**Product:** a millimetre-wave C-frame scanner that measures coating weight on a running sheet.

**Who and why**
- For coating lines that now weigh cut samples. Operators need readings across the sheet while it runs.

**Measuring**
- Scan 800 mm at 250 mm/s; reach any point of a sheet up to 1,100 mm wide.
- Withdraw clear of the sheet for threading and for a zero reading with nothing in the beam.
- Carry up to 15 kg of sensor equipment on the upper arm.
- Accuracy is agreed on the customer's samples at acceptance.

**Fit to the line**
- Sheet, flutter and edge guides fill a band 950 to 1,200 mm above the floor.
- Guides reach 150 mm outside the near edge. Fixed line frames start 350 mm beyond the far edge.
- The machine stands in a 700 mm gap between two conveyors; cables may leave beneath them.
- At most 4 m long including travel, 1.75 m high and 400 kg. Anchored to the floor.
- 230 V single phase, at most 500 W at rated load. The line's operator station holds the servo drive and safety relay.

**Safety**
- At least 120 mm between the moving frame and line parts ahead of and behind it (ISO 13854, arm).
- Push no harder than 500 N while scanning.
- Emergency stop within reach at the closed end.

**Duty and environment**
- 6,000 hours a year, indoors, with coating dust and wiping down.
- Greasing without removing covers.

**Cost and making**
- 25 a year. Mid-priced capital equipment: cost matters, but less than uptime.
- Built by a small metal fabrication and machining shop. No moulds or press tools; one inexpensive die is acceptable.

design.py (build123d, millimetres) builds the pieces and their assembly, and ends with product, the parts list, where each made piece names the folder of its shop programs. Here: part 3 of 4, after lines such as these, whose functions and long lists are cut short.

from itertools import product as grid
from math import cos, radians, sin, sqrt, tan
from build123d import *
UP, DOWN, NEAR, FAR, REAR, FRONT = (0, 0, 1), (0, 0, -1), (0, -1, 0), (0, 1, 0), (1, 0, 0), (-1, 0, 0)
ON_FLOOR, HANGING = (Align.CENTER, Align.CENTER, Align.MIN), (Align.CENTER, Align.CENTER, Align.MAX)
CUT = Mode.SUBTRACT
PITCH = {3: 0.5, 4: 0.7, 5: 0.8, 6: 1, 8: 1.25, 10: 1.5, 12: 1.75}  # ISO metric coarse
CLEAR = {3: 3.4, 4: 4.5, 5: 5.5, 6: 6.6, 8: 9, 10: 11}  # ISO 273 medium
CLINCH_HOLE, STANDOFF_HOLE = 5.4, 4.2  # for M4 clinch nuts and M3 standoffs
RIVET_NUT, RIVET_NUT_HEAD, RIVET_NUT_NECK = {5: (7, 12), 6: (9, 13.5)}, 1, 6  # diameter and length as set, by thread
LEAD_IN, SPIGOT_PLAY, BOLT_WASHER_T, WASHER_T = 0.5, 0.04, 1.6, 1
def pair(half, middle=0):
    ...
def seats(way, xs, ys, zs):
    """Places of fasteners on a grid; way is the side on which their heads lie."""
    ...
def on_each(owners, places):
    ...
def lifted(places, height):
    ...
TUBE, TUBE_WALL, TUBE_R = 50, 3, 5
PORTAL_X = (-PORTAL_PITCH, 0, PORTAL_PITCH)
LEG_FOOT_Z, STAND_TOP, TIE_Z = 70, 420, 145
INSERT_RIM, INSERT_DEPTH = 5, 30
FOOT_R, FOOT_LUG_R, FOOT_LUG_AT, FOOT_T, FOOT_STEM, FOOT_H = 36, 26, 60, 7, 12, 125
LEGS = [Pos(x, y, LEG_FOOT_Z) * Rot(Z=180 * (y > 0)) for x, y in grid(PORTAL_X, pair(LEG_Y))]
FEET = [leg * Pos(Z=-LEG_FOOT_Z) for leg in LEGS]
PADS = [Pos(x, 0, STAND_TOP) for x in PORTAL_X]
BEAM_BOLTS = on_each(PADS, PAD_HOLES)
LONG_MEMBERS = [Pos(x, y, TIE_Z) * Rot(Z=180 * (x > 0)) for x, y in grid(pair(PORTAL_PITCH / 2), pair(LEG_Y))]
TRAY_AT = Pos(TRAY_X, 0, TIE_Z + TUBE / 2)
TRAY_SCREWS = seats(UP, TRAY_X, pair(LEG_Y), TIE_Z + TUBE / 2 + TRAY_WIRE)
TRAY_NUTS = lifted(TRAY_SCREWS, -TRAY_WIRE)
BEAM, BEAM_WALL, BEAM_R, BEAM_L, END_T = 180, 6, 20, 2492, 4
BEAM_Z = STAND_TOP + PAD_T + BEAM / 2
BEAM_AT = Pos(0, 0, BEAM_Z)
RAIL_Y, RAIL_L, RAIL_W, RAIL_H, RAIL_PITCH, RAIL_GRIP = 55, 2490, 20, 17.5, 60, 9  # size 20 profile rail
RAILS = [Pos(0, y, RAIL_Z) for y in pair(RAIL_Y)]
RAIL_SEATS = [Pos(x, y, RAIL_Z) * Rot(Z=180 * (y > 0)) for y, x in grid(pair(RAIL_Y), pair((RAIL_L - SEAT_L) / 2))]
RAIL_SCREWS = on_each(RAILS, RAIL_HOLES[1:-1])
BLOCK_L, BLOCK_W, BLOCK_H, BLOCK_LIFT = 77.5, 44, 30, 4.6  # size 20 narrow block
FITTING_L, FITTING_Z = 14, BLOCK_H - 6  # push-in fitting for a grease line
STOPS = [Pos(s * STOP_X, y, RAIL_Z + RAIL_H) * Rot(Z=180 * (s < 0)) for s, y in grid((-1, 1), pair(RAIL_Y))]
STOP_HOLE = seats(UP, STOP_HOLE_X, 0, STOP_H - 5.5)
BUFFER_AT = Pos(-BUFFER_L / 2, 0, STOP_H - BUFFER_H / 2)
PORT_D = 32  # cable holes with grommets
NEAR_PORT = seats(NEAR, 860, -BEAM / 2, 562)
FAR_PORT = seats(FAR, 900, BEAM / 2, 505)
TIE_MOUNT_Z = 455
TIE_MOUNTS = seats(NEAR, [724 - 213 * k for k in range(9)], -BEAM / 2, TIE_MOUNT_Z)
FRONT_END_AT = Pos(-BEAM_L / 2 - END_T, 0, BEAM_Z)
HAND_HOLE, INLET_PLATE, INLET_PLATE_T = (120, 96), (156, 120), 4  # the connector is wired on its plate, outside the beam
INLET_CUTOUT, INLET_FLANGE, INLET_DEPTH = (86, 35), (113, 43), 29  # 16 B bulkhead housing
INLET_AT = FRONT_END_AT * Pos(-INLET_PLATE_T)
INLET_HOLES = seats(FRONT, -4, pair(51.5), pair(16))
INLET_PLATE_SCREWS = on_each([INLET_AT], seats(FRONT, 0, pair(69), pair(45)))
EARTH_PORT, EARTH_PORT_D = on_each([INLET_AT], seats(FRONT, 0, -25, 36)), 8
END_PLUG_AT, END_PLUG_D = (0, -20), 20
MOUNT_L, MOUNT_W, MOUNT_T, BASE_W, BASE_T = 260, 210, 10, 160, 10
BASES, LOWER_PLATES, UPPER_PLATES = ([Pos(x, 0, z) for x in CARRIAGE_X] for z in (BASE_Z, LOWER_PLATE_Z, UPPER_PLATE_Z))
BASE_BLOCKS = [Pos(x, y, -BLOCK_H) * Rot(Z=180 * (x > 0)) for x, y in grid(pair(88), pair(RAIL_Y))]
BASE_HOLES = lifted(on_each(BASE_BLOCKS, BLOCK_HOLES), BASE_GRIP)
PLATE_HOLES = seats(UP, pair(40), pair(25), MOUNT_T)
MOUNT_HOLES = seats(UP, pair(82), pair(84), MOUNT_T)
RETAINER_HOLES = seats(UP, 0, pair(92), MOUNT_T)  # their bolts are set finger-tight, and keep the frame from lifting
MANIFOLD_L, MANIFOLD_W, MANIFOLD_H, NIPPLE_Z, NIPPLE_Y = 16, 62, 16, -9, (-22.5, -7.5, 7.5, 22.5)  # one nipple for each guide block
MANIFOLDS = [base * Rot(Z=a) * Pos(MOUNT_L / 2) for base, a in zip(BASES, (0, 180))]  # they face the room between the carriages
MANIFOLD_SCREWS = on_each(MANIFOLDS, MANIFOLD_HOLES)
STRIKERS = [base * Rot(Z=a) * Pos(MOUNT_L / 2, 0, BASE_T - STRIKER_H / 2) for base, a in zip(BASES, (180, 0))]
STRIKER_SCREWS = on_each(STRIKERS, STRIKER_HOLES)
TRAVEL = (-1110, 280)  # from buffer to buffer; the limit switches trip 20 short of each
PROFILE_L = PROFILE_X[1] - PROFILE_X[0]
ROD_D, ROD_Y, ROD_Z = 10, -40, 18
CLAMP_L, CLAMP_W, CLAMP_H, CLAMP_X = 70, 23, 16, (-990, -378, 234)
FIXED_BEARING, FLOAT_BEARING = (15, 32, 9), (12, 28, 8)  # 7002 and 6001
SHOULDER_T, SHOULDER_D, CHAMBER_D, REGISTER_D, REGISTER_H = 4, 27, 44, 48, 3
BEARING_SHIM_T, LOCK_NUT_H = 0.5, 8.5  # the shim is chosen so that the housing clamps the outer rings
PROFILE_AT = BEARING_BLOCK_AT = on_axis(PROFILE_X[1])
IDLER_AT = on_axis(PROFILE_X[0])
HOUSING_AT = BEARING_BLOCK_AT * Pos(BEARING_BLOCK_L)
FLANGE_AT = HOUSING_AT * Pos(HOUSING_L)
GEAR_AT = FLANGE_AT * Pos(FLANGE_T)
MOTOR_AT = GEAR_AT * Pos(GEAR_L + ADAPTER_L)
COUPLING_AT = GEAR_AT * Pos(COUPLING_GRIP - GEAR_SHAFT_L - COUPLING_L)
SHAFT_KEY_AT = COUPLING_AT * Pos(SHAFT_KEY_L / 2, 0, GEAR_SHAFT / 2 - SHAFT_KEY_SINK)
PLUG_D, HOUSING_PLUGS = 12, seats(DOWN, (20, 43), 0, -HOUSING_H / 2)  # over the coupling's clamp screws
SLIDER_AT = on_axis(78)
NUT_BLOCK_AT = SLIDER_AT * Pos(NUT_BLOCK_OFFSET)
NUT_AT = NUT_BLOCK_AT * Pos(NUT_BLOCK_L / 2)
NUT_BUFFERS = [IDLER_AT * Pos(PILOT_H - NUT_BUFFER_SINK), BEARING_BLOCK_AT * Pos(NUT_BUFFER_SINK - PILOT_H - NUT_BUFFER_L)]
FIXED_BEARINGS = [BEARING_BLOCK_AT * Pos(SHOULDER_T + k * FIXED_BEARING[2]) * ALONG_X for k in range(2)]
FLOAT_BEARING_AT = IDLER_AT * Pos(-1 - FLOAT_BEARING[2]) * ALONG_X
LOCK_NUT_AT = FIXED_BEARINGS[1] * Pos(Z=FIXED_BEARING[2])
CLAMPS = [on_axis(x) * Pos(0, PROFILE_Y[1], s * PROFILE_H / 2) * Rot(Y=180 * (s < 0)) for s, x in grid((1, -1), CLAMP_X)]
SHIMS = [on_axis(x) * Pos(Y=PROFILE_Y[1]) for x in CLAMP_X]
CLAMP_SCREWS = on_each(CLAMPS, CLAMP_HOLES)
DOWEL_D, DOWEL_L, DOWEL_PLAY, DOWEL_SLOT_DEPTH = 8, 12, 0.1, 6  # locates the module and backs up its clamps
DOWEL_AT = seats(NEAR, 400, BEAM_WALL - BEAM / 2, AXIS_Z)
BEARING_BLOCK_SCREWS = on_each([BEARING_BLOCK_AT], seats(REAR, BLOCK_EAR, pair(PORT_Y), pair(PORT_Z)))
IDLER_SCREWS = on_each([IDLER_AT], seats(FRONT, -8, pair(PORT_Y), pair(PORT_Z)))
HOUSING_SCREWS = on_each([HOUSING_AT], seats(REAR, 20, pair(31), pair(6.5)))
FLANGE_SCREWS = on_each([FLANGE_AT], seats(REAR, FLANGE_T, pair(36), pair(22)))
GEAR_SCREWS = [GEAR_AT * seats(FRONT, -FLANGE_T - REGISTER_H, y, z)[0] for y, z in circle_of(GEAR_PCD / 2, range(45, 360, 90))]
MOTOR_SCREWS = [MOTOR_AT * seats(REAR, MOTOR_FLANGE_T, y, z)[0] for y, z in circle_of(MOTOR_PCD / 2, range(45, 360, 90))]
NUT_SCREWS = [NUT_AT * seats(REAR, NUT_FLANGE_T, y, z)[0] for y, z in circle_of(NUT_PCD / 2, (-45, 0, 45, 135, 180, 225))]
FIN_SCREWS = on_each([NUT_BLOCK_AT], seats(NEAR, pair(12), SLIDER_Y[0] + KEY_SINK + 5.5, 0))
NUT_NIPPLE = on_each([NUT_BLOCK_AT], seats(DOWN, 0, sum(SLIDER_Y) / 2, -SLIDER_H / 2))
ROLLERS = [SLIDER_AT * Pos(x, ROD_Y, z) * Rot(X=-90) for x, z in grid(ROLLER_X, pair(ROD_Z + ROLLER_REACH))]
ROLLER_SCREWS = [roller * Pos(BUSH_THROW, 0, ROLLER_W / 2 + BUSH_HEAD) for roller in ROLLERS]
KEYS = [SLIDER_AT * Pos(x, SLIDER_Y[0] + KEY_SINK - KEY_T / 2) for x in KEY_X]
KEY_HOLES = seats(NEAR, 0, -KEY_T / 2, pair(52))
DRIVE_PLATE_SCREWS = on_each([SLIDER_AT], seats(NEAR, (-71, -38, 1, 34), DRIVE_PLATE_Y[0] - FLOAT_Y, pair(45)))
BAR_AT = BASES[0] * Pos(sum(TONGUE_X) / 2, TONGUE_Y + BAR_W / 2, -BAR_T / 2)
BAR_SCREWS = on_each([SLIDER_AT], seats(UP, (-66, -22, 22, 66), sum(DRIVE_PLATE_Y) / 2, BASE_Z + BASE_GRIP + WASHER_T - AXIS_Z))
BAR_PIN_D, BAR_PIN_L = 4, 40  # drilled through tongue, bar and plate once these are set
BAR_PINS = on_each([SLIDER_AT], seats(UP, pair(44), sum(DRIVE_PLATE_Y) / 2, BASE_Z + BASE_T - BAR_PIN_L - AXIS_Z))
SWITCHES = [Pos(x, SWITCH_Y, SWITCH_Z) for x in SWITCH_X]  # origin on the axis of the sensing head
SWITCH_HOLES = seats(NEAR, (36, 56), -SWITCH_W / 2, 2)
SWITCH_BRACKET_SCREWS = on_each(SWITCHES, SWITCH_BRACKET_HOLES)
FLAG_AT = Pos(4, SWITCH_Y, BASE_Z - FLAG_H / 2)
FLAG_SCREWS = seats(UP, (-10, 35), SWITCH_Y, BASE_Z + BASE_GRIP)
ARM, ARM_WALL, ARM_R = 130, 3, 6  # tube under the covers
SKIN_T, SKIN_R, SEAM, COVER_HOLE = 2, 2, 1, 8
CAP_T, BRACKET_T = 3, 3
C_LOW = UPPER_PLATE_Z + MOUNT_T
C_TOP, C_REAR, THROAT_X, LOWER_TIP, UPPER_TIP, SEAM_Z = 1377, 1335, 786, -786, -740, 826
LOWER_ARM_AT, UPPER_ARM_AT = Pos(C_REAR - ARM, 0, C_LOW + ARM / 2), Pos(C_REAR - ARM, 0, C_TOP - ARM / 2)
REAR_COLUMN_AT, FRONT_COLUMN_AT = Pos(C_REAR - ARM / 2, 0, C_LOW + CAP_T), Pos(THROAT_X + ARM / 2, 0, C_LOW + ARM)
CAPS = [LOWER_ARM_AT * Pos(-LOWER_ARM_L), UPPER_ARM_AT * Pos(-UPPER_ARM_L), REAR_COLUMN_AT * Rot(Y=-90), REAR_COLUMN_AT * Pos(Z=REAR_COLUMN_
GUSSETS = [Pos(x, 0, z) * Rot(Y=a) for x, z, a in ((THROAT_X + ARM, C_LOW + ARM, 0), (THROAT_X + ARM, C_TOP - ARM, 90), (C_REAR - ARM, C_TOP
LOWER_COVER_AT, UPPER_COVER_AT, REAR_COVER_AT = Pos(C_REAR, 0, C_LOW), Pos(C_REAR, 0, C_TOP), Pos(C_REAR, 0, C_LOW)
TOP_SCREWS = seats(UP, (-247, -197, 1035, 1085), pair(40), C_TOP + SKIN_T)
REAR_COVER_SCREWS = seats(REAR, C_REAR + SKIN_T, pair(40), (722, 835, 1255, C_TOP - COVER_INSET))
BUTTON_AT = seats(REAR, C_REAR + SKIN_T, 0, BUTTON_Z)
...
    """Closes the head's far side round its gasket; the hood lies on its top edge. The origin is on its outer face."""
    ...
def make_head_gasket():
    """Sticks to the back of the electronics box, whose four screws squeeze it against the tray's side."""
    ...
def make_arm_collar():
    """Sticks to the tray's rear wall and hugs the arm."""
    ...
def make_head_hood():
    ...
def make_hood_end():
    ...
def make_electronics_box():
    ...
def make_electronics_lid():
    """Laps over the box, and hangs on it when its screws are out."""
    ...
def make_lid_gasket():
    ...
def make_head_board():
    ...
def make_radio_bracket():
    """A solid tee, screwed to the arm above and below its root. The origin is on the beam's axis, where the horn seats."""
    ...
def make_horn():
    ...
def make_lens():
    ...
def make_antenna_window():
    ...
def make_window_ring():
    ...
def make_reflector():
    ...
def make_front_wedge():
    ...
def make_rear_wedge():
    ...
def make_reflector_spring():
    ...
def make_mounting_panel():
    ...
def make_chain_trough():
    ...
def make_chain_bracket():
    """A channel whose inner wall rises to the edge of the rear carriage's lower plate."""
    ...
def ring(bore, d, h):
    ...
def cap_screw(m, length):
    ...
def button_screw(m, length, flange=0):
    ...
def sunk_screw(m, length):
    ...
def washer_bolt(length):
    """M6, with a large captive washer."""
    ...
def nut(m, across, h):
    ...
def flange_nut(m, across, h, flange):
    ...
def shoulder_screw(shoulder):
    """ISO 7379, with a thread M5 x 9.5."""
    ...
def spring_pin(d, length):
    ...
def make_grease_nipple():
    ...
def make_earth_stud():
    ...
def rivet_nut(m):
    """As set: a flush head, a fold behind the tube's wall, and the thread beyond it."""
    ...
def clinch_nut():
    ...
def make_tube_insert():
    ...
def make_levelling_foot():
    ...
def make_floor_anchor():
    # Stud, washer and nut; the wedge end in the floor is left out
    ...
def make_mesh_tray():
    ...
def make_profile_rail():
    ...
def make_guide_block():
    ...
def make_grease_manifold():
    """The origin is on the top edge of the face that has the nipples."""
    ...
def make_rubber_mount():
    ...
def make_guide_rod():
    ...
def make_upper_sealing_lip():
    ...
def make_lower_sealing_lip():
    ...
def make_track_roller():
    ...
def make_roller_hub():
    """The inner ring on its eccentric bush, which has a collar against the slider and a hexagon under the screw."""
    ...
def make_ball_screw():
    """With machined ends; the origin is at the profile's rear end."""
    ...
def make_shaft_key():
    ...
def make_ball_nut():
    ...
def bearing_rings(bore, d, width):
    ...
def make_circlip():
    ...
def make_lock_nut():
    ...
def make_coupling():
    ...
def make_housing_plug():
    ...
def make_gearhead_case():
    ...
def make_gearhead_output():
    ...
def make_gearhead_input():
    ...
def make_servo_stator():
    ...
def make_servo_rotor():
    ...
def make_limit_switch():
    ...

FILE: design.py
def make_tie_mount():
    with BuildPart() as p:
        block(pair(7), pair(7), (0, 3))
        prism(rounded(11, 11, 3, (0, 0)), Plane((0, 11.5, 5.5), x_dir=FAR, z_dir=REAR), *pair(3))
        drill(seats(REAR, 3, 11.5, 5.5), 6, 6)
        drill([Pos(Z=3)], CLEAR[4], 3)
    return p.part


def grommet(wall):
    with BuildPart() as p:
        turned([(27, 2), (38, 2), (38, 0), (PORT_D, 0), (PORT_D, -wall), (35, -wall), (33, -wall - 2), (27, -wall - 2)])
    return p.part


def make_earth_grommet():
    d, wall = EARTH_PORT_D, INLET_PLATE_T
    with BuildPart() as p:
        turned([(4, 2), (d + 4, 2), (d + 4, 0), (d, 0), (d, -wall), (d + 2, -wall), (d + 1, -wall - 2), (4, -wall - 2)])
    return p.part


def make_vent_plug():
    with BuildPart() as p:
        turned([(0, 1.5), (22, 1.5), (24, 0), (END_PLUG_D, 0), (END_PLUG_D, -END_T), (END_PLUG_D + 3, -END_T), (END_PLUG_D + 1, -END_T - 2), (0, -END_T - 2)])
    return p.part


def make_base_connector():
    with BuildPart() as p:
        prism(rounded(*INLET_FLANGE, 3), Plane.YZ, -4, 0)
        prism(rounded(93, INLET_FLANGE[1], 5), Plane.YZ, -INLET_DEPTH, -4)
        prism(rounded(83, 34, 2), Plane.YZ, -INLET_DEPTH, -12, CUT)
        prism(rounded(82, 33, 3), Plane.YZ, 0, 14)
        prism(frame_of(rounded(34, 82, 3, (27, 0)), rounded(18, 72, 2, (27, 0))), Plane.XY, -6.5, -5)  # grip frame, to which the cables are tied
        drill(INLET_HOLES, CLEAR[4], 4)
    return p.part


def chain_links(path, inset, wall):
    """A run of links along a path in the plane XZ, with the windows between the cross bars and the gaps at the joints."""
    w, h, count = CHAIN_W - 2 * inset, CHAIN_H - 2 * inset, round(path.length / CHAIN_PITCH)
    with BuildPart() as p:
        with BuildSketch(Plane(Plane.XZ.from_local_coords(path @ 0), x_dir=FAR, z_dir=REAR)) as section:
            Rectangle(w, h)
            Rectangle(w - 2 * wall, h - 2 * wall, mode=CUT)
        sweep(section.sketch, Plane.XZ * path)
        with Locations(*[Plane.XZ.location * Pos(path @ (k / count)) * Rot(Z=path.tangent_angle_at(k / count)) for k in range(1, count)]):
            Box(14, h + 4, w - 10, mode=CUT)
            with Locations(*grid([0], pair(h / 2))):
                Box(5, 10, w + 2, mode=CUT)
    return p.part


def chain_end(path, screws, sheet):
    """A run with its end bracket: two ears, and an insert that grips each cable."""
    x, z, _ = path @ 1
    with BuildPart() as p:
        add(chain_links(path, 0, CHAIN_WALL))
        block((x - CHAIN_GRIP, x), pair(CHAIN_W / 2 - 1), pair(CHAIN_H / 2 - 1, z))
        for k, d in enumerate(CHAIN_CABLES):
            drill(seats(REAR, x, CHAIN_LANE * (k - 1), z), d, CHAIN_GRIP)
        with Locations(*lifted(seen_from(CHAIN_AT, screws), -sheet)):
            Box(18, 16, CHAIN_EAR, align=HANGING)
        drill(seen_from(CHAIN_AT, screws), CLEAR[5], 14)
    return p.part


# The energy chain is drawn as its lying run, its carried run and the loop between them, which rolls at half
# the frame's speed. The links that pass from one to the other are the loop's legs, inside the runs
def make_chain_fixed_run():
    return chain_end(Wire([Edge.make_line((TRAVEL[1] / 2, 0), (CHAIN_FIXED_X - CHAIN_BEND_X, 0))]), CHAIN_SCREWS[:2], SKIN_T)


def make_chain_moving_run():
    return chain_end(Wire([Edge.make_line((-TRAVEL[0] / 2, 2 * CHAIN_R), (CHAIN_MOVING_X - CHAIN_BEND_X, 2 * CHAIN_R))]), CHAIN_SCREWS[2:], BRACKET_T)


def make_chain_loop():
    with BuildPart() as p:
        add(chain_links(Wire([Edge.make_three_point_arc((0, 0), (-CHAIN_R, CHAIN_R), (0, 2 * CHAIN_R))]), 0, 2 * CHAIN_WALL + 0.2))
        for z in (0, 2 * CHAIN_R):
            add(chain_links(Wire([Edge.make_line((0, z), (CHAIN_LEG, z))]), CHAIN_WALL + 0.2, CHAIN_WALL))
    return p.part


def make_stop_switch():
    with BuildPart() as p:
        turned([(0, -BUTTON_DEPTH), (21, -BUTTON_DEPTH), (21, -12), (22, -12), (22, 0), (29, 0), (29, 10), (24, 10), (24, BUTTON_NECK), (0, BUTTON_NECK)])
    return p.part


def make_stop_knob():
    with BuildPart() as p:
        turned([(0, BUTTON_NECK), (31, BUTTON_NECK), (32, 18), (30, 44), (26, 48), (0, 48)])
    return p.part


def make_radio_module():
    foot, top = RADIO_SEAT_T, RADIO_SEAT_T + RADIO_H
    with BuildPart() as p:
        prism(rounded(RADIO, RADIO, 4), Plane.XY, foot, top)
        turned([(0, -4), (HORN_THROAT - 0.2, -4), (HORN_THROAT - 0.2, foot), (0, foot)])  # feed
        turned([(0, top), (12, top), (12, top + RADIO_PLUG), (0, top + RADIO_PLUG)])  # keyed M8 plug
        prism(Pos(LO_SOCKET_X) * hexagon(8), Plane.XY, top, top + RADIO_PLUG)  # SMA plug of the LO cable
        drill(RADIO_HOLES, CLEAR[3], RADIO_H)
    return p.part


def cabinet_outline(inset):
    return rounded(CABINET_L - 2 * inset, CABINET_H - 2 * inset, 0)


def make_cabinet_shell():
    """With a raised rim for the door's gasket, hinge pins, panel bosses and an earth stud. The origin is the middle of the back."""
    t, rim_y = CABINET_T, CABINET_DEPTH - CABINET_T - DOOR_GASKET_GAP
    with BuildPart() as p:
        prism(cabinet_outline(0), Plane.XZ, -BODY_DEPTH, 0)
        fillet(p.edges().filter_by(Axis.Y), 2 * t)
        prism(cabinet_outline(RIM_INSET), Plane.XZ, -rim_y, -BODY_DEPTH)
        prism(rounded(CABINET_L - 2 * t, CABINET_H - 2 * t, t), Plane.XZ, t - BODY_DEPTH, -t, CUT)
        prism(cabinet_outline(RIM_INSET + t), Plane.XZ, -rim_y, -t, CUT)
        for z in HINGE_Z:
            block((HINGE_X, RIM_INSET - CABINET_L / 2), pair(HINGE_PIN / 2, HINGE_Y), (z - 8, z))
            turned([(0, -8), (HINGE_PIN + 2, -8), (HINGE_PIN + 2, 0), (HINGE_PIN, 0), (HINGE_PIN, HINGE_PIN_L - 1), (HINGE_PIN - 2, HINGE_PIN_L), (0, HINGE_PIN_L)], Plane((HINGE_X, HINGE_Y, z)))
        with Locations(*seen_from(CABINET_AT, lifted(PANEL_SCREWS, -PANEL_T))):
            Cylinder(6, PANEL_LIFT, align=HANGING)
        drill(seen_from(CABINET_AT, PANEL_SCREWS), 5, PANEL_T + 12)
        add(seen_from(CABINET_AT, EARTH_STUDS)[2] * make_earth_stud())
        # Cut-outs, which the supplier makes to order
        for side in seen_from(CABINET_AT, CABINET_SIDES):
            prism(rounded(FILTER_CUTOUT, FILTER_CUTOUT, 2, FILTER_YZ), Plane(side * Plane.YZ.location), -t, 0, CUT)
            drill(on_each([side], FILTER_HOLES), CLEAR[4], t)
        drill(seen_from(CABINET_AT, CABINET_BOLTS), COVER_HOLE, t)
        drill(seen_from(CABINET_AT, CABINET_PORT + COLUMN_PORT), PORT_ROOM, 0, 8)
        drill(seen_from(CABINET_AT, GLANDS), 16.3, t)
    return p.part


def make_cabinet_door():
    """Hangs on the shell's two pins; the origin is the shell's."""
    t, lock = CABINET_T, Plane(seen_from(CABINET_AT, [LOCK_AT])[0])
    with BuildPart() as p:
        prism(rounded(CABINET_L, CABINET_H, 2 * t), Plane.XZ, -CABINET_DEPTH, DOOR_DEPTH - CABINET_DEPTH)
        prism(rounded(CABINET_L - 2 * t, CABINET_H - 2 * t, t), Plane.XZ, t - CABINET_DEPTH, 0, CUT)
        for z in HINGE_Z:
            block((t - CABINET_L / 2, HINGE_X + 4.5), (HINGE_Y - 4.5, CABINET_DEPTH - t), (z, z + HINGE_PIN_L))
            drill([Pos(HINGE_X, HINGE_Y, z)], HINGE_PIN + 0.1, 0, HINGE_PIN_L)
        turned([(0, -15), (22, -15), (22, 0), (28, 0), (26, 4), (0, 4)], lock)  # the lock's housing
        drill([lock.location], LOCK_BARREL + 0.1, 15, 4)
        add(seen_from(CABINET_AT, EARTH_STUDS)[3] * make_earth_stud())
        drill(seen_from(CABINET_AT, [HANDLE_AT]), BUTTON_HOLE, t)
        drill(seen_from(CABINET_AT, on_each([HANDLE_AT], HANDLE_HOLES)), CLINCH_HOLE, HANDLE_PLATE_T + t)
    return p.part


def make_door_gasket():
    face = CABINET_DEPTH - CABINET_T
    with BuildPart() as p:
        prism(frame_of(cabinet_outline(RIM_INSET - 4), cabinet_outline(RIM_INSET + 6)), Plane.XZ, -face, DOOR_GASKET_T - face)
    return p.part


def make_door_lock():
    """A quarter-turn barrel for a double-bit key; its cam catches behind the shell's front. The origin is the shell's."""
    lock, cam = Plane(seen_from(CABINET_AT, [LOCK_AT])[0].position, REAR, FAR), BODY_DEPTH - CABINET_T - CABINET_DEPTH
    with BuildPart() as p:
        turned([(0, cam - 4), (18, cam - 4), (18, -15.05), (LOCK_BARREL, -15.05), (LOCK_BARREL, 4.05), (17, 4.05), (17, 6), (0, 6)], lock)
        prism(outline((-9, cam - 4), (9, cam - 4), (9, cam - 2.5), (2, cam), (-2, cam), (-9, cam - 2.5)), Plane(lock.origin, lock.y_dir, REAR), -9, LOCK_CAM_L)
        turned([(2 * LOCK_CAM_L - 14, cam), (2 * LOCK_CAM_L + 7, cam - 3.75), (2 * LOCK_CAM_L + 7, cam)], lock, CUT)  # ramps at its sides and tip draw the door in
        prism(rounded(3, 11, 1), lock, 0, 6, CUT)
    return p.part

def make_switch_handle():
    """Couples to the main switch's shaft as the door shuts, frees the door only at OFF, and takes a padlock."""
    with BuildPart() as p:
        prism(rounded(HANDLE_PLATE, HANDLE_PLATE, 6), Plane.XY, 0, HANDLE_PLATE_T)
        turned([(0, -HANDLE_SOCKET), (20, -HANDLE_SOCKET), (20, 0), (36, 0), (36, HANDLE_PLATE_T + 6), (0, HANDLE_PLATE_T + 6)])
        prism(slots([(0, 0)], 56, 12), Plane.XY, HANDLE_PLATE_T, HANDLE_PLATE_T + 24)
        prism(rounded(SWITCH_SHAFT + 1.5, SWITCH_SHAFT + 1.5, 0), Plane.XY, -HANDLE_SOCKET, 0, CUT)
        drill(HANDLE_HOLES, CLEAR[4], HANDLE_PLATE_T)
    return p.part


def make_filter_grille():
    """The origin is on the cabinet's side, at its back and middle height."""
    y, z = FILTER_YZ
    with BuildPart() as p:
        prism(rounded(FILTER, FILTER, 8, FILTER_YZ), Plane.YZ, 0, FILTER_T)
        chamfer(p.edges().group_by(Axis.X)[-1], 3)
        prism(rounded(FILTER_CUTOUT - 1, FILTER_CUTOUT - 1, 3, FILTER_YZ), Plane.YZ, -FILTER_DEPTH, 0)
        prism(rounded(FILTER_CUTOUT - 7, FILTER_CUTOUT - 7, 3, FILTER_YZ), Plane.YZ, 0, FILTER_T - 8, CUT)
        drill([FAN_AT], FAN_BORE, FILTER_DEPTH)
        for k in range(-4, 5):
            block((FILTER_T - 8, FILTER_T), pair(56, y), pair(3, z + 13.5 * k), CUT)
        drill(FILTER_HOLES, 4, 10)
        drill(FAN_HOLES, 4, FAN_T + 11)
    return p.part


def make_fan():
    with BuildPart() as p:
        prism(rounded(FAN, FAN, 6), Plane.XY, 0, FAN_T)
        drill([Pos(Z=FAN_T)], FAN_BORE, FAN_T)
        Cylinder(FAN_HUB / 2, FAN_T, align=ON_FLOOR)
        with PolarLocations(0, 2, 45, 180), Locations((0, 0, FAN_T - 1.5)):  # struts
            Box(FAN_BORE + 2, 5, 3)
        with PolarLocations((FAN_HUB + FAN_BORE) / 4 - 2, FAN_BLADES), Locations(Location((0, 0, 10.5), (35, 0, 0))):
            Box((FAN_BORE - FAN_HUB) / 2, 24, 1.5)
        drill(seen_from(FAN_AT, FAN_HOLES), CLEAR[4], FAN_T)
    return p.part


def make_fan_guard():
    eyes = lifted(seen_from(FAN_AT, FAN_HOLES), GUARD_WIRE)
    with BuildPart() as p:
        with PolarLocations(0, 2, 45, 180), Locations((0, 0, FAN_T)):
            Box(FAN_PITCH * 2 ** 0.5, GUARD_WIRE, GUARD_WIRE, align=ON_FLOOR)
        with Locations(*eyes):
            Cylinder(4, GUARD_WIRE, align=HANGING)
        with Locations((0, 0, FAN_T + GUARD_WIRE / 2)):
            for d in range(FAN_BORE, 0, -14):
                add(ring(d - 2 * GUARD_WIRE, d, GUARD_WIRE))
        drill(eyes, CLEAR[4], GUARD_WIRE)
    return p.part


def make_din_rail():
    with BuildPart() as p:
        half = [(DIN_H, DIN_W / 2), (DIN_H, 12.5), (1, 12.5)]
        back = [(0, 13.5), (DIN_H - 1, 13.5), (DIN_H - 1, DIN_W / 2)]
        prism(outline(*half, *[(y, -z) for y, z in half[::-1]], *[(y, -z) for y, z in back[::-1]], *back), Plane.YZ, *pair(DIN_L / 2))
        drill(DIN_HOLES, CLEAR[4], 1)
    return p.part


def din_unit(name):
    """A cased unit whose foot hooks behind the rail's flanges and grips them; the origin is under the rail."""
    width, depth, height = DIN_UNITS[name][2]
    with BuildPart() as p:
        block(pair(width / 2), (DIN_H - 3, depth - 12), pair(height / 2))
        block(pair(width / 2), (depth - 12, depth), pair(height / 2 - 12))
        block(pair(width / 2), (0, DIN_H), pair(DIN_W / 2 - 2), CUT)
        block(pair(width / 2), (DIN_H - 1, DIN_H), pair(DIN_W / 2 - 0.02), CUT)
    return p.part


def make_main_switch():
    reach = HANDLE_AT.position.Y - SWITCH_SHAFT_SHORT - PANEL_Y - PANEL_T
    with BuildPart() as p:
        add(din_unit("Main switch"))
        block(pair(SWITCH_SHAFT / 2), (DIN_UNITS["Main switch"][2][1], reach), pair(SWITCH_SHAFT / 2))
    return p.part


def make_earth_lug():
    with BuildPart() as p:
        add(ring(5.3, 10, LUG_T))
        block((4, LUG_L), pair(2), (0, LUG_T))
        turned([(0, 8), (5.5, 8), (5.5, LUG_L), (0, LUG_L)], Plane((0, 0, LUG_RISE), z_dir=REAR))  # crimp barrel
    return p.part


def make_gland():
    with BuildPart() as p:
        turned([(0, -8), (16, -8), (16, 0), (15, 0), (15, 6), (21, 6), (21, 20), (15, 25), (0, 25)])
        prism(hexagon(19), Plane.XY, 0, 3.5)
        drill([Pos(Z=25)], 9, 33)
    return p.part


# ================================================================ assembly
def unit_at(name):
    x, row, _ = DIN_UNITS[name]
    return Pos(x, PANEL_Y + PANEL_T, DIN_ROWS[row])


def behind(places, depth):
    """Places of nuts and spacers on the far face of what a screw goes through."""
    return [p * Pos(Z=-depth) * Rot(X=180) for p in places]


BLOCKS = on_each(BASES, BASE_BLOCKS)
BLOCK_SCREWS = on_each(BASES, BASE_HOLES)
PLATE_SCREWS = on_each(LOWER_PLATES, PLATE_HOLES)
RUBBER_MOUNTS = on_each(LOWER_PLATES, MOUNT_HOLES)
MOUNT_NUTS = on_each(UPPER_PLATES, MOUNT_HOLES)
RETAINERS = on_each(UPPER_PLATES, RETAINER_HOLES)
STOP_SCREWS = on_each(STOPS, STOP_HOLE)
TIE_PLACES = [Pos(p.position) * Rot(X=90) for p in TIE_MOUNTS]
HANDLE_SCREWS = on_each([HANDLE_AT], HANDLE_HOLES)
KEY_SCREWS, INLET_SCREWS, SWITCH_SCREWS = on_each(KEYS, KEY_HOLES), on_each([INLET_AT], INLET_HOLES), on_each(SWITCHES, SWITCH_HOLES)
RADIO_SCREWS, WINDOW_SCREWS = on_each(HORNS, RADIO_HOLES), on_each(WINDOWS, WINDOW_HOLES)
FILTER_SCREWS, FAN_SCREWS, DIN_SCREWS = on_each(CABINET_SIDES, FILTER_HOLES), on_each(CABINET_SIDES[:1], FAN_HOLES), on_each(DIN_RAILS, DIN_HOLES)
BOARD_SCREWS = lifted(STANDOFFS, STANDOFF_L + BOARD_T)
CLINCH_NUTS = behind(HOOD_SCREWS, 2 * SKIN_T) + behind(LID_SCREWS, 2 * SKIN_T + LID_PLAY) + behind(HANDLE_SCREWS, HANDLE_PLATE_T + CABINET_T) + behind(DIN_SCREWS, 1 + PANEL_T)
CHAIN_NUTS = behind(CHAIN_SCREWS[:2], SKIN_T + CHAIN_EAR) + behind(CHAIN_SCREWS[2:], BRACKET_T + CHAIN_EAR)

if __name__ == "__main__":
    leg, top_cross, lower_cross, pad = make_leg(), make_top_cross_member(), make_lower_cross_member(), make_beam_pad()
    front_long, rear_long = make_front_long_member(), make_rear_long_member()
    insert, foot, anchor, foot_nut = make_tube_insert(), make_levelling_foot(), make_floor_anchor(), nut(12, 18, 6)
    seat, rail, guide_block, stop_block, buffer = make_rail_seat(), make_profile_rail(), make_guide_block(), make_stop_block(), make_buffer()
    rod, clamp, shim, key, nut_buffer = make_guide_rod(), make_module_clamp(), make_module_shim(), make_drive_key(), make_nut_buffer()
    roller, roller_hub, manifold, bar_pin, shoulder12, washer5 = make_track_roller(), make_roller_hub(), make_grease_manifold(), spring_pin(BAR_PIN_D, BAR_PIN_L), shoulder_screw(12), ring(5.3, 10, WASHER_T)
    plug, striker, lens, stud, lug = make_housing_plug(), make_striker(), make_lens(), make_earth_stud(), make_earth_lug()
    fixed_inner, fixed_outer = bearing_rings(*FIXED_BEARING)
    float_inner, float_outer = bearing_rings(*FLOAT_BEARING)
    lower_plate, upper_plate, rubber_mount = make_lower_mount_plate(), make_upper_mount_plate(), make_rubber_mount()
    gusset, cap, spacer = make_gusset(), make_arm_end_cap(), make_spacer()
    switch, switch_bracket, tie_mount, beam_grommet, arm_grommet = make_limit_switch(), make_switch_bracket(), make_tie_mount(), grommet(BEAM_WALL), grommet(ARM_WALL)
    radio_bracket, horn, radio, window, clamp_ring, spring = make_radio_bracket(), make_horn(), make_radio_module(), make_antenna_window(), make_window_ring(), make_reflector_spring()
    grille, din_rail, gland, gland_nut, box_grommet = make_filter_grille(), make_din_rail(), make_gland(), nut(16, 22, 5), grommet(SKIN_T)
    clinch, standoff, rivet_nut5, rivet_nut6 = clinch_nut(), ring(3, STANDOFF_HOLE, STANDOFF_L), rivet_nut(5), rivet_nut(6)
    m3x6, m3x40, m4x12, m4x20, m4x35, m6x20, m6x30, m8x35 = (cap_screw(*size) for size in ((3, 6), (3, 40), (4, 12), (4, 20), (4, 35), (6, 20), (6, 30), (8, 35)))
    m5x10, m5x12, m5x16, m5x20, m5x25, m5x30, m5x35, m5x40 = (cap_screw(5, n) for n in (10, 12, 16, 20, 25, 30, 35, 40))
    button4, button4x16, button5, button5x12, button5x16 = (button_screw(*size) for size in ((4, 8), (4, 16), (5, 10), (5, 12), (5, 16)))
    sunk4, sunk6 = sunk_screw(4, 25), sunk_screw(6, 20)
    flanged10, flanged16, flanged20 = (button_screw(6, n, 13.6) for n in (10, 16, 20))
    bolt16, bolt50, m5_nut, m8_nut = washer_bolt(16), washer_bolt(50), flange_nut(5, 8, EARTH_NUT_H, 11.8), flange_nut(8, 13, 8, 17.9)

    assembly = Compound(children=[
        *[at * leg for at in LEGS],  # Leg
        *[Pos(x, 0, STAND_TOP - TUBE / 2) * top_cross for x in PORTAL_X],  # Top cross member
        *[Pos(x, 0, TIE_Z) * lower_cross for x in PORTAL_X],  # Lower cross member
        *[at * front_long for at in LONG_MEMBERS[:2]],  # Front long member
        *[at * rear_long for at in LONG_MEMBERS[2:]],  # Rear long member
        *[at * pad for at in PADS],  # Beam pad
        *[at * insert for at in LEGS],  # Tube insert
        *[at * foot for at in FEET],  # Levelling foot
        *[at * foot_nut for at in lifted(LEGS, -INSERT_RIM - 6)],  # Foot lock nut
        *[at * Pos(Y=-FOOT_LUG_AT) * anchor for at in FEET],  # Floor anchor
        TRAY_AT * make_mesh_tray(),  # Mesh tray-1
        *[at * rivet_nut6 for at in TRAY_NUTS],  # Tray rivet nut
        *[at * flanged20 for at in TRAY_SCREWS],  # Tray screw
        BEAM_AT * make_guide_beam(),  # Guide beam-1
        *[at * seat for at in RAIL_SEATS],  # Rail seat
        FRONT_END_AT * make_front_end_plate(),  # Front end plate-1
        BEAM_AT * Pos(BEAM_L / 2) * make_rear_end_plate(),  # Rear end plate-1
        BEAM_AT * seats(REAR, BEAM_L / 2 + END_T, *END_PLUG_AT)[0] * make_vent_plug(),  # Vent plug-1
        *[at * bolt16 for at in BEAM_BOLTS],  # Beam bolt
        *[at * rail for at in RAILS],  # Profile rail
        *[at * m5x20 for at in RAIL_SCREWS],  # Rail screw
        *[at * stop_block for at in STOPS],  # Stop block
        *[at * m5x35 for at in STOP_SCREWS],  # Stop screw
        *[at * BUFFER_AT * buffer for at in STOPS],  # Buffer
        PROFILE_AT * make_module_profile(),  # Module profile-1
        *[PROFILE_AT * Pos(0, ROD_Y, z) * rod for z in pair(ROD_Z)],  # Guide rod
        PROFILE_AT * make_upper_sealing_lip(),  # Upper sealing lip-1
        PROFILE_AT * make_lower_sealing_lip(),  # Lower sealing lip-1
        DOWEL_AT[0] * spring_pin(DOWEL_D, DOWEL_L),  # Thrust dowel-1
        *[at * shim for at in SHIMS],  # Module shim
        *[at * clamp for at in CLAMPS],  # Module clamp
        *[at * m5x30 for at in CLAMP_SCREWS],  # Clamp screw
        BEARING_BLOCK_AT * make_bearing_block(),  # Bearing block-1
        HOUSING_AT * make_coupling_housing(),  # Coupling housing-1
        FLANGE_AT * make_gearhead_flange(),  # Gearhead flange-1
        IDLER_AT * make_idler_plate(),  # Idler plate-1
        *[at * nut_buffer for at in NUT_BUFFERS],  # Nut buffer
        *[at * m5x20 for at in BEARING_BLOCK_SCREWS],  # Bearing block screw
        *[at * m5x20 for at in IDLER_SCREWS],  # Idler screw
        *[at * m5x30 for at in HOUSING_SCREWS],  # Housing screw
        *[at * m5x20 for at in FLANGE_SCREWS],  # Flange screw
        *[at * button4x16 for at in GEAR_SCREWS],  # Gearhead screw
        *[at * m5x16 for at in MOTOR_SCREWS],  # Motor screw
        PROFILE_AT * make_ball_screw(),  # Ball screw-1
        *[at * fixed_inner for at in FIXED_BEARINGS],  # Fixed bearing inner ring
        *[at * fixed_outer for at in FIXED_BEARINGS],  # Fixed bearing outer ring
        FLOAT_BEARING_AT * float_inner,  # Floating bearing inner ring-1
        FLOAT_BEARING_AT * float_outer,  # Floating bearing outer ring-1
        FLOAT_BEARING_AT * Pos(Z=-1) * make_circlip(),  # Circlip-1
        LOCK_NUT_AT * make_lock_nut(),  # Bearing lock nut-1
        LOCK_NUT_AT * ring(SHOULDER_D, FIXED_BEARING[1] - 0.1, BEARING_SHIM_T),  # Bearing shim-1
        SHAFT_KEY_AT * make_shaft_key(),  # Shaft key-1
        COUPLING_AT * make_coupling(),  # Coupling-1
        *[at * plug for at in on_each([HOUSING_AT], HOUSING_PLUGS)],  # Housing plug
        GEAR_AT * make_gearhead_case(),  # Gearhead case-1
        GEAR_AT * make_gearhead_output(),  # Gearhead output-1
        GEAR_AT * make_gearhead_input(),  # Gearhead input-1
        MOTOR_AT * make_servo_stator(),  # Servo stator-1
        MOTOR_AT * make_servo_rotor(),  # Servo rotor-1
        NUT_AT * make_ball_nut(),  # Ball nut-1
        NUT_BLOCK_AT * make_nut_block(),  # Nut block-1
        *[at * m6x20 for at in NUT_SCREWS],  # Nut screw
        SLIDER_AT * make_slider(),  # Slider-1
        *[at * roller for at in ROLLERS],  # Track roller
        *[at * roller_hub for at in ROLLERS],  # Roller hub
        *[at * m8x35 for at in ROLLER_SCREWS],  # Roller screw
        NUT_NIPPLE[0] * make_grease_nipple(),  # Grease nipple-1
        *[at * m5x16 for at in FIN_SCREWS],  # Fin screw
        *[at * key for at in KEYS],  # Drive key
        *[at * m4x20 for at in KEY_SCREWS],  # Key screw
        SLIDER_AT * make_drive_plate(),  # Drive plate-1
        *[at * shoulder12 for at in DRIVE_PLATE_SCREWS],  # Drive plate screw
        BAR_AT * make_drive_bar(),  # Drive bar-1
        *[at * m5x40 for at in BAR_SCREWS],  # Drive bar screw
        *[at * washer5 for at in lifted(BAR_SCREWS, -WASHER_T)],  # Drive bar washer
        *[at * bar_pin for at in BAR_PINS],  # Drive bar pin
        *[at * switch_bracket for at in SWITCHES],  # Switch bracket
        *[at * button5 for at in SWITCH_BRACKET_SCREWS],  # Switch bracket screw
        *[at * switch for at in SWITCHES],  # Limit switch
        *[at * m4x35 for at in SWITCH_SCREWS],  # Switch screw
        FLAG_AT * make_switch_flag(),  # Switch flag-1
        *[at * m5x12 for at in FLAG_SCREWS],  # Flag screw
        *[at * tie_mount for at in TIE_PLACES],  # Cable clip
        *[at * button4 for at in lifted(TIE_MOUNTS, 3)],  # Clip screw
        *[at * beam_grommet for at in NEAR_PORT + FAR_PORT],  # Beam grommet
        INLET_AT * make_connector_plate(),  # Connector plate-1
        *[at * button5 for at in INLET_PLATE_SCREWS],  # Connector plate screw
        EARTH_PORT[0] * make_earth_grommet(),  # Earth grommet-1
        INLET_AT * make_base_connector(),  # Base connector-1
        *[at * button4 for at in INLET_SCREWS],  # Connector screw
        *[at * guide_block for at in BLOCKS],  # Guide block
        BASES[0] * make_front_carriage_base(),  # Front carriage base-1
        BASES[1] * make_rear_carriage_base(),  # Rear carriage base-1
        *[at * m5x10 for at in BLOCK_SCREWS],  # Block screw
        *[at * manifold for at in MANIFOLDS],  # Grease manifold
        *[at * m4x12 for at in MANIFOLD_SCREWS],  # Manifold screw
        *[at * striker for at in STRIKERS],  # Striker
        *[at * m5x16 for at in STRIKER_SCREWS],  # Striker screw
        *[at * lower_plate for at in LOWER_PLATES],  # Lower mount plate
        *[at * sunk6 for at in PLATE_SCREWS],  # Plate screw
        *[at * rubber_mount for at in RUBBER_MOUNTS],  # Rubber mount
        *[at * upper_plate for at in UPPER_PLATES],  # Upper mount plate
        *[at * m8_nut for at in MOUNT_NUTS],  # Mount nut
        *[at * bolt50 for at in RETAINERS],  # Retaining bolt, thread lock
        LOWER_ARM_AT * make_lower_arm(),  # Lower arm-1
        UPPER_ARM_AT * make_upper_arm(),  # Upper arm-1
        FRONT_COLUMN_AT * make_front_column(),  # Front column-1
        REAR_COLUMN_AT * make_rear_column(),  # Rear column-1
        *[at * gusset for at in GUSSETS],  # Gusset
        *[at * cap for at in CAPS],  # Arm end cap
        *[at * rivet_nut5 for at in FRAME_NUTS[5]],  # Small rivet nut
        *[at * rivet_nut6 for at in FRAME_NUTS[6]],  # Large rivet nut
        *[at * arm_grommet for at in CABINET_PORT + HEAD_PORT + COLUMN_PORT],  # Arm grommet
        UPPER_COVER_AT * make_near_upper_cover(),  # Near upper cover-1
        UPPER_COVER_AT * make_far_upper_cover(),  # Far upper cover-1
        LOWER_COVER_AT * make_near_lower_cover(),  # Near lower cover-1
        LOWER_COVER_AT * make_far_lower_cover(),  # Far lower cover-1
        REAR_COVER_AT * make_rear_cover(),  # Rear cover-1
        *[at * flanged16 for at in COVER_SCREWS],  # Cover screw
        *[at * flanged16 for at in REAR_COVER_SCREWS],  # Rear cover screw
        *[at * button5x16 for at in TOP_SCREWS],  # Top screw
        BUTTON_AT[0] * make_stop_switch(),  # Emergency stop button-1
        BUTTON_AT[0] * make_stop_knob(),  # Emergency stop knob-1
        behind(BUTTON_AT, SKIN_T)[0] * ring(22, 29, 6),  # Button nut-1
        *[at * spacer for at in behind(SPACER_BOLTS, SKIN_T)],  # Spacer
        *[at * m6x30 for at in SPACER_BOLTS],  # Spacer screw
        HEAD_AT * make_head_tray(),  # Head tray-1
        TRAY_SIDE_AT * make_tray_side(),  # Tray side-1
        HEAD_AT * Pos(Y=BOX_Y) * make_head_gasket(),  # Head gasket-1
        COLLAR_AT * make_arm_collar(),  # Arm collar-1
        HEAD_AT * make_head_hood(),  # Head hood-1
        HEAD_AT * Pos(-HEAD_L / 2) * make_hood_end(),  # Hood end-1
        *[at * clinch for at in CLINCH_NUTS],  # Clinch nut
        *[at * button4 for at in HOOD_SCREWS],  # Hood screw, thread lock
        *[at * window for at in WINDOWS],  # Antenna window
        *[at * clamp_ring for at in lifted(WINDOWS, WINDOW_T)],  # Window ring
        *[at * button4 for at in WINDOW_SCREWS],  # Window screw, thread lock
        *[at * radio_bracket for at in RADIO_BRACKETS],  # Radio bracket
        *[at * m5x25 for at in RADIO_BRACKET_SCREWS],  # Radio bracket screw, thread lock
        *[at * horn for at in HORNS],  # Horn
        *[at * lens for at in behind(HORNS, HORN_L - LENS_SEAT)],  # Lens
        RADIOS[0] * radio,  # Transmitter-1
        RADIOS[1] * radio,  # Receiver-1
        *[at * m3x40 for at in RADIO_SCREWS],  # Radio screw
        BOX_AT * make_electronics_box(),  # Electronics box-1
        *[at * box_grommet for at in BOX_PORTS],  # Box grommet
        *[at * standoff for at in STANDOFFS],  # Standoff
        BOARD_AT * make_head_board(),  # Head board-1
        *[at * m3x6 for at in BOARD_SCREWS],  # Board screw
        LID_AT * make_electronics_lid(),  # Electronics lid-1
        LID_AT * Pos(Z=SKIN_T) * make_lid_gasket(),  # Lid gasket-1
        *[at * button4 for at in LID_SCREWS],  # Lid screw, thread lock
        WEDGES[0] * make_front_wedge(),  # Front wedge-1
        WEDGES[1] * make_rear_wedge(),  # Rear wedge-1
        *[at * m5x20 for at in WEDGE_SCREWS],  # Wedge screw
        *[at * spring for at in lifted(ADJUSTERS, -REFLECTOR_T - SPRING_L)],  # Reflector spring
        REFLECTOR_AT * make_reflector(),  # Reflector-1
        *[at * sunk4 for at in ADJUSTERS],  # Adjusting screw, thread lock
        CABINET_AT * make_cabinet_shell(),  # Cabinet shell-1
        *[at * flanged20 for at in CABINET_BOLTS],  # Cabinet screw

        CABINET_AT * make_cabinet_door(),  # Cabinet door-1
        CABINET_AT * make_door_gasket(),  # Door gasket-1
        CABINET_AT * make_door_lock(),  # Door lock-1
        HANDLE_AT * make_switch_handle(),  # Switch handle-1
        *[at * button4x16 for at in HANDLE_SCREWS],  # Handle screw
        *[at * grille for at in CABINET_SIDES],  # Filter grille
        CABINET_SIDES[0] * FAN_AT * make_fan(),  # Cabinet fan-1
        CABINET_SIDES[0] * FAN_AT * make_fan_guard(),  # Fan guard-1
        *[at * m4x35 for at in lifted(FAN_SCREWS, GUARD_WIRE)],  # Fan screw
        *[at * button4 for at in FILTER_SCREWS],  # Filter screw
        PANEL_AT * make_mounting_panel(),  # Mounting panel-1
        *[at * button5 for at in PANEL_SCREWS],  # Panel screw
        *[at * din_rail for at in DIN_RAILS],  # DIN rail
        *[at * button4 for at in DIN_SCREWS],  # DIN rail screw
        *[at * stud for at in EARTH_STUDS[:2]],  # Earth stud
        *[at * lug for at in LUGS],  # Earth lug
        *[at * Pos(Z=z) * m5_nut for at, z in grid(LUGS, (-EARTH_NUT_H, LUG_T))],  # Earth nut
        unit_at("Processing unit") * din_unit("Processing unit"),  # Processing unit-1
        unit_at("Network switch") * din_unit("Network switch"),  # Network switch-1
        unit_at("Power supply") * din_unit("Power supply"),  # Power supply-1
        unit_at("Circuit breaker") * din_unit("Circuit breaker"),  # Circuit breaker-1
        unit_at("Main switch") * make_main_switch(),  # Main switch-1
        unit_at("Terminal block") * din_unit("Terminal block"),  # Terminal block-1
        *[at * gland for at in GLANDS],  # Cable gland
        *[at * gland_nut for at in behind(GLANDS, CABINET_T)],  # Gland nut
        TROUGH_AT * make_chain_trough(),  # Chain trough-1
        *[at * flanged10 for at in TROUGH_SCREWS],  # Trough screw
        CHAIN_BRACKET_AT * make_chain_bracket(),  # Chain bracket-1
        *[at * button5x12 for at in CHAIN_BRACKET_SCREWS],  # Chain bracket screw
        CHAIN_AT * make_chain_fixed_run(),  # Chain fixed run-1
        CHAIN_AT * make_chain_loop(),  # Chain loop-1
        CHAIN_AT * make_chain_moving_run(),  # Chain moving run-1
        *[at * button5x16 for at in CHAIN_SCREWS],  # Chain screw
        *[at * m5_nut for at in CHAIN_NUTS],  # Chain nut
    ])

    YELLOW, GREY, LIGHT_GREY, BLACK = "#d8cf3c paint", "#77787f paint", "#c9cbcc paint", "#17171a paint"
    EARTH = "#9bbf30 rubber"
    STEEL, SHEET, ALU = "mild steel S235", "steel DC01", "aluminium 6061-T6"

    def made(material, finish, *names):
        return {n: {"folder": n.lower().replace(" ", "_"), "material": material, "finish": finish} for n in names}

    def standard(size, *names, **more):
        return {n: {"bought": size, "finish": "zinc steel", **more} for n in names}

    def unit(what, finish, material, grams, threads=(), **more):
        return {"bought": what, "finish": finish, "material": material, "grams": grams, **({"threads": list(threads)} if threads else {}), **more}

    def thread(male, d, start, end, pitch=None):
        return {"male": male, "d": d, "pitch": pitch or PITCH[d], "from": list(start), "to": list(end)}

    def tapped(places, d, start, end):
        return [thread(False, d, (p * Pos(Z=-start)).position, (p * Pos(Z=-end)).position) for p in places]

    def axial(male, d, start, end, pitch=None):
        return thread(male, d, (0, 0, start), (0, 0, end), pitch)

    def flanged(length, *names):
        return standard(f"flanged button head screw ISO 7380-2, M6 x {length}", *names, finish="stainless steel", material="stainless steel 304", threads=[axial(True, 6, 0, -length)])

    def with_washer(length, name):
        return standard(f"hexagon bolt with large captive washer ISO 10644, M6 x {length}", name, material="bolt steel 23MnB4", threads=[axial(True, 6, 0, BOLT_WASHER_T - length)])

    def rivet_nuts(m, *names):
        return standard(f"countersunk blind rivet nut M{m}, ribbed", *names, material="cold-heading steel C10C", set=True, threads=[axial(False, m, -RIVET_NUT_NECK, -RIVET_NUT[m][1])])

    def seat_of(face, bore):
        return {"general": "ISO 2768-mK", "datums": [list(face), list(bore)], "features": [{"at": list(bore), "size": "H7", "ra": 0.8}]}

    def copies(name, numbers):
        return [f"{name}-{k}" for k in (range(1, numbers + 1) if isinstance(numbers, int) else numbers)]

    def put(names, way=None, travel=60):
        names = [names] if isinstance(names, str) else names
        return {"put": names, "from": list(way), "travel": travel} if way else {"put": names}

    def fit(name, places, travel=50, only=None):
        """Steps for copies that come along their own axes, one step for each direction."""
        ways = {}
        for k, place in enumerate(places, 1):
            if only is None or k in only:
                ways.setdefault(tuple(round(v, 5) for v in Plane(place).z_dir), []).append(f"{name}-{k}")
        return [put(names, way, travel) for way, names in ways.items()]

    def group(name, steps, way, travel):
        return [{"group": name, "steps": steps}, put(f"@{name}", way, travel)]

    def earthing(piece):
        """Steps for the nuts and the lug on a piece's earth stud."""
        k = list(EARTH_POINTS).index(piece) + 1
        return [put(n, Plane(EARTH_STUDS[k - 1]).z_dir, 20) for n in (f"Earth nut-{2 * k - 1}", f"Earth lug-{k}", f"Earth nut-{2 * k}")]

    def own_stud(piece):
        at = CABINET_AT.inverse() * EARTH_POINTS[piece][0]
        return thread(True, EARTH_D, (at * Pos(Z=CABINET_T)).position, (at * Pos(Z=EARTH_L)).position)

    def tube_at(place):
        x, _, z = place.position
        return "Rear column-1" if x > C_REAR - ARM else "Lower arm-1" if z < C_LOW + ARM + 1 else "Upper arm-1" if z > C_TOP - ARM - 1 else "Front column-1"

    def all_in(steps):
        return [n for s in steps for n in (all_in(s["steps"]) if "steps" in s else s["put"]) if n[0] != "@"]

    def lay(body, corners, r):
        """Points and directions of a cable that runs through corners with bends of radius r."""
        p = [Vector(*c) for c in corners]
        ways = [(b - a).normalized() for a, b in zip(p, p[1:])]
        stops = [(p[0], ways[0])]
        for corner, a, b in zip(p[1:], ways, ways[1:]):
            reach = r * tan(radians(a.get_angle(b)) / 2)
            stops += [(corner - a * reach, a), (corner + b * reach, b)]
        stops.append((p[-1], ways[-1]))
        return [[body, [round(v, 2) for v in q], [round(v, 4) for v in w]] for k, (q, w) in enumerate(stops) if k == 0 or (q - stops[k - 1][0]).length > 1]

    def cable(d, finish, *runs):
        return {"d": d, "finish": finish, "through": [point for run in runs for point in run]}

    def to_connector(x, lane, floor_lane=None):
        """From a port at x along the beam's floor, and through a service loop of 400 to the back of the base connector."""
        floor, y = BEAM_Z - BEAM / 2 + BEAM_WALL + 5, floor_lane or lane
        loop = [(-1090, floor), (-1090, floor + 66), (-940, floor + 66), (-940, floor + 132), (-1120, floor + 132), (-1185, BEAM_Z), (INLET_AT.position.X + 14, BEAM_Z)]
        return [(x - 150, y, floor), *[(-800, y, floor), (-950, lane, floor)] * (y != lane), *[(at, lane, z) for at, z in loop]]

    def through_near_port(x, z, lane):
        return [(x, lane, z), *to_connector(x, lane)]

    def chain_cable(finish, k, inside):
        y, x, z, gland = CHAIN_Y + CHAIN_LANE * (k - 1), FAR_PORT[0].position.X + 8 * (k - 1), FAR_PORT[0].position.Z, GLANDS[k].position
        lane = 34 - 11 * k
        fixed = [*to_connector(x, lane)[::-1], (x, lane, z), (x, y, z), (CHAIN_FIXED_X + 25, y, CHAIN_LOW), (CHAIN_FIXED_X, y, CHAIN_LOW)]
        bend = [(CHAIN_BEND_X, y, CHAIN_LOW), (CHAIN_BEND_X - CHAIN_R, y, CHAIN_LOW), (CHAIN_BEND_X - CHAIN_R, y, CHAIN_TOP), (CHAIN_BEND_X, y, CHAIN_TOP)]
        riser = [(CHAIN_MOVING_X, y, CHAIN_TOP), (gland.X, y, CHAIN_TOP), (gland.X, gland.Y, gland.Z - 70), (gland.X, gland.Y, gland.Z + 35), *inside]
        return cable(CHAIN_CABLES[k], finish, lay("stand", fixed, 30), lay("chain loop", bend, CHAIN_R), lay("frame", riser, 30))

    def grease_line(manifold, y):
        """From a manifold's fitting, between the guide blocks, to one of them: the outer lanes to the nearer pair."""
        side, nearer = (1 if y > 0 else -1), (1 if abs(y) == max(NIPPLE_Y) else -1)
        x, tip, z = -MOUNT_L / 2, abs(BASE_BLOCKS[0].position.X) - BLOCK_L / 2 - FITTING_L, FITTING_Z - BLOCK_H
        corners = [(-MANIFOLD_L - FITTING_L, y, NIPPLE_Z), (x + nearer * 12, y, NIPPLE_Z), (x + nearer * 12, side * RAIL_Y, z), (x + nearer * tip, side * RAIL_Y, z)]
        return cable(4, "black plastic", lay("frame", [tuple((manifold * Pos(c)).position) for c in corners], 14))

    def clamp_of(name, side, dx=0, y=112):
        """A terminal on the top (1) or underside (-1) of a unit on the DIN rail."""
        x, row, size = DIN_UNITS[name]
        return (x + dx, y, DIN_ROWS[row] + side * size[2] / 2)

    def jumper(d, finish, start, end, z):
        return cable(d, finish, lay("frame", [start, (*start[:2], z), (*end[:2], z), end], 3.5 * d))

    def socket(name, height=0):
        return tuple((BOARD_AT * Pos(*BOARD_SOCKETS[name], BOARD_T + height)).position)

    def radio_lead(k, name):
        plug, x, z = HORNS[k] * Pos(Z=RADIO_SEAT_T + RADIO_H + RADIO_PLUG), RADIO_PORT[0].position.X, RADIO_PORT[0].position.Z + 12 * k - 6
        out = socket(name, 45 + 55 * k)
        return cable(4, "black rubber", lay("frame", [socket(name), out, (x, out[1], z), (x, 30, z), (plug.position.X, -100, z), tuple((plug * Pos(Z=25)).position), tuple(plug.position)], 15))

    ARM_Z, MOTOR_X, CLIP_Y, CLIP_Z = C_TOP - ARM / 2, MOTOR_AT.position.X, -BEAM / 2 - 5.5, TIE_MOUNT_Z + 11.5
    PORT_X, PORT_H, ARM_PORT_X = NEAR_PORT[0].position.X, NEAR_PORT[0].position.Z, CABINET_PORT[0].position.X
    TIP = [tuple((s * Pos(98, 0, -3)).position) for s in SWITCHES]
    LO_ENDS = [[tuple((at * Pos(LO_SOCKET_X, 0, RADIO_SEAT_T + RADIO_H + RADIO_PLUG + out)).position) for out in (0, 24)] for at in RADIOS]
    PANEL_LUG, BEAM_LUG, SHELL_LUG, DOOR_LUG = ((at * Pos(LUG_L, 0, LUG_RISE)).position for at in LUGS)
    _, EARTH_Y, EARTH_Z = EARTH_PORT[0].position
    TERMINAL_Y, COLUMN_PORT_X = PANEL_Y + PANEL_T + DIN_UNITS["Terminal block"][2][1], COLUMN_PORT[0].position.X
    FAN_LEAD = (CABINET_SIDES[0] * Pos(-FILTER_DEPTH - FAN_T, FILTER_YZ[0] - 25, FILTER_YZ[1] + FAN / 2 - 2.5)).position

    LIPS = ["Upper sealing lip-1", "Lower sealing lip-1"]
    stand_steps = [
        put("Lower cross member-2"), put("Leg-3", NEAR), put("Leg-4", FAR), put("Top cross member-2", UP),
        put(copies("Front long member", 2), FRONT), put(copies("Rear long member", 2), REAR),
        put(copies("Leg", 2), FRONT), put(copies("Leg", (5, 6)), REAR),
        put("Lower cross member-1", FRONT), put("Lower cross member-3", REAR), put(copies("Top cross member", (1, 3)), UP), put(copies("Beam pad", 3), UP),
        put(copies("Tube insert", 6), DOWN),
        *[s for k in range(1, 7) for s in group(f"foot {k}", [put(f"Levelling foot-{k}"), put(f"Foot lock nut-{k}", UP, 80)], DOWN, 80)],
        *fit("Tray rivet nut", TRAY_NUTS, 20),
    ]
    beam_steps = [
        *group("beam", [put("Guide beam-1"), put(copies("Rail seat", 4), UP), put("Rear end plate-1", REAR),
                        *group("front end", [put("Front end plate-1"), put("Earth stud-2", REAR)], FRONT, 60)], UP, 100),
        *fit("Beam bolt", BEAM_BOLTS), put("Vent plug-1", REAR), *fit("Beam grommet", NEAR_PORT + FAR_PORT),
        *group("inlet", [put("Connector plate-1"), put("Earth grommet-1", FRONT, 20), put("Base connector-1", FRONT), *fit("Connector screw", INLET_SCREWS)], FRONT, 80),
        *fit("Connector plate screw", INLET_PLATE_SCREWS), *earthing("Front end plate"),
        put(copies("Profile rail", 2), UP), *fit("Rail screw", RAIL_SCREWS),
    ]
    block_steps = [put(copies("Guide block", (k, k + 1)), *way) for k, way in ((3, (FRONT, 1450)), (1, (FRONT, 1280)), (5, (REAR, 620)), (7, (REAR, 450)))]
    stop_steps = [put(copies("Stop block", 4), UP), *fit("Stop screw", STOP_SCREWS), put(copies("Buffer", 2), REAR, 20), put(copies("Buffer", (3, 4)), FRONT, 20)]
    nut_steps = [put("Nut block-1", FRONT, 1350), *fit("Nut screw", NUT_SCREWS)]
    slider_steps = [
        put("Slider-1", NEAR, 40), *fit("Fin screw", FIN_SCREWS), put("Grease nipple-1", DOWN, 20),
        *[put([f"Roller hub-{k}", f"Track roller-{k}"], DOWN if k % 2 else UP, 50) for k in range(1, 5)], *fit("Roller screw", ROLLER_SCREWS),
        put(copies("Drive key", 2), NEAR), *fit("Key screw", KEY_SCREWS), put("Drive plate-1", NEAR), *fit("Drive plate screw", DRIVE_PLATE_SCREWS),
    ]
    module_steps = [
        # The lower clamps go on first, slack, and are the ledge on to which the module is lowered
        put("Thrust dowel-1", NEAR, 20), put(copies("Module clamp", (4, 5, 6)), NEAR), *fit("Clamp screw", CLAMP_SCREWS, only=range(10, 19)), put(copies("Module shim", 3), REAR, CLAMP_L + 10),
        *group("module", [
            put("Module profile-1"), put(copies("Guide rod", 2), REAR, PROFILE_L + 10), *[put(n, REAR, PROFILE_L + 10) for n in LIPS],
            *group("spindle", [put(["Ball screw-1", "Ball nut-1"]), *nut_steps, put("Nut buffer-1", FRONT, 120),
                               put(["Floating bearing inner ring-1", "Floating bearing outer ring-1"], FRONT), put("Circlip-1", FRONT)], REAR, PROFILE_L + 30),
            *group("bearing block", [put("Bearing block-1"), put("Nut buffer-2", FRONT, 20)], REAR, 160), *fit("Bearing block screw", BEARING_BLOCK_SCREWS),
            *[put([f"Fixed bearing inner ring-{k}", f"Fixed bearing outer ring-{k}"], REAR) for k in (1, 2)], put("Bearing lock nut-1", REAR), put("Bearing shim-1", REAR), put("Shaft key-1", UP, 10),
            put("Coupling housing-1", REAR, 80), *fit("Housing screw", HOUSING_SCREWS, 80), put("Coupling-1", REAR), put("Idler plate-1", FRONT), *fit("Idler screw", IDLER_SCREWS),
            *group("gearhead", [put(["Gearhead case-1", "Gearhead output-1", "Gearhead input-1"]), put("Gearhead flange-1", FRONT), *fit("Gearhead screw", GEAR_SCREWS)], REAR, 60),
            *fit("Flange screw", FLANGE_SCREWS), put(copies("Housing plug", 2), DOWN, 20), put(["Servo stator-1", "Servo rotor-1"], REAR), *fit("Motor screw", MOTOR_SCREWS, 150), *slider_steps,
        ], UP, 200),
        put(copies("Module clamp", 3), UP, 20), *fit("Clamp screw", CLAMP_SCREWS, only=range(1, 10)),
        put(copies("Switch bracket", 2), NEAR), *fit("Switch bracket screw", SWITCH_BRACKET_SCREWS), put(copies("Limit switch", 2), NEAR), *fit("Switch screw", SWITCH_SCREWS),
        put(copies("Cable clip", len(TIE_MOUNTS)), NEAR), *fit("Clip screw", TIE_MOUNTS),
    ]
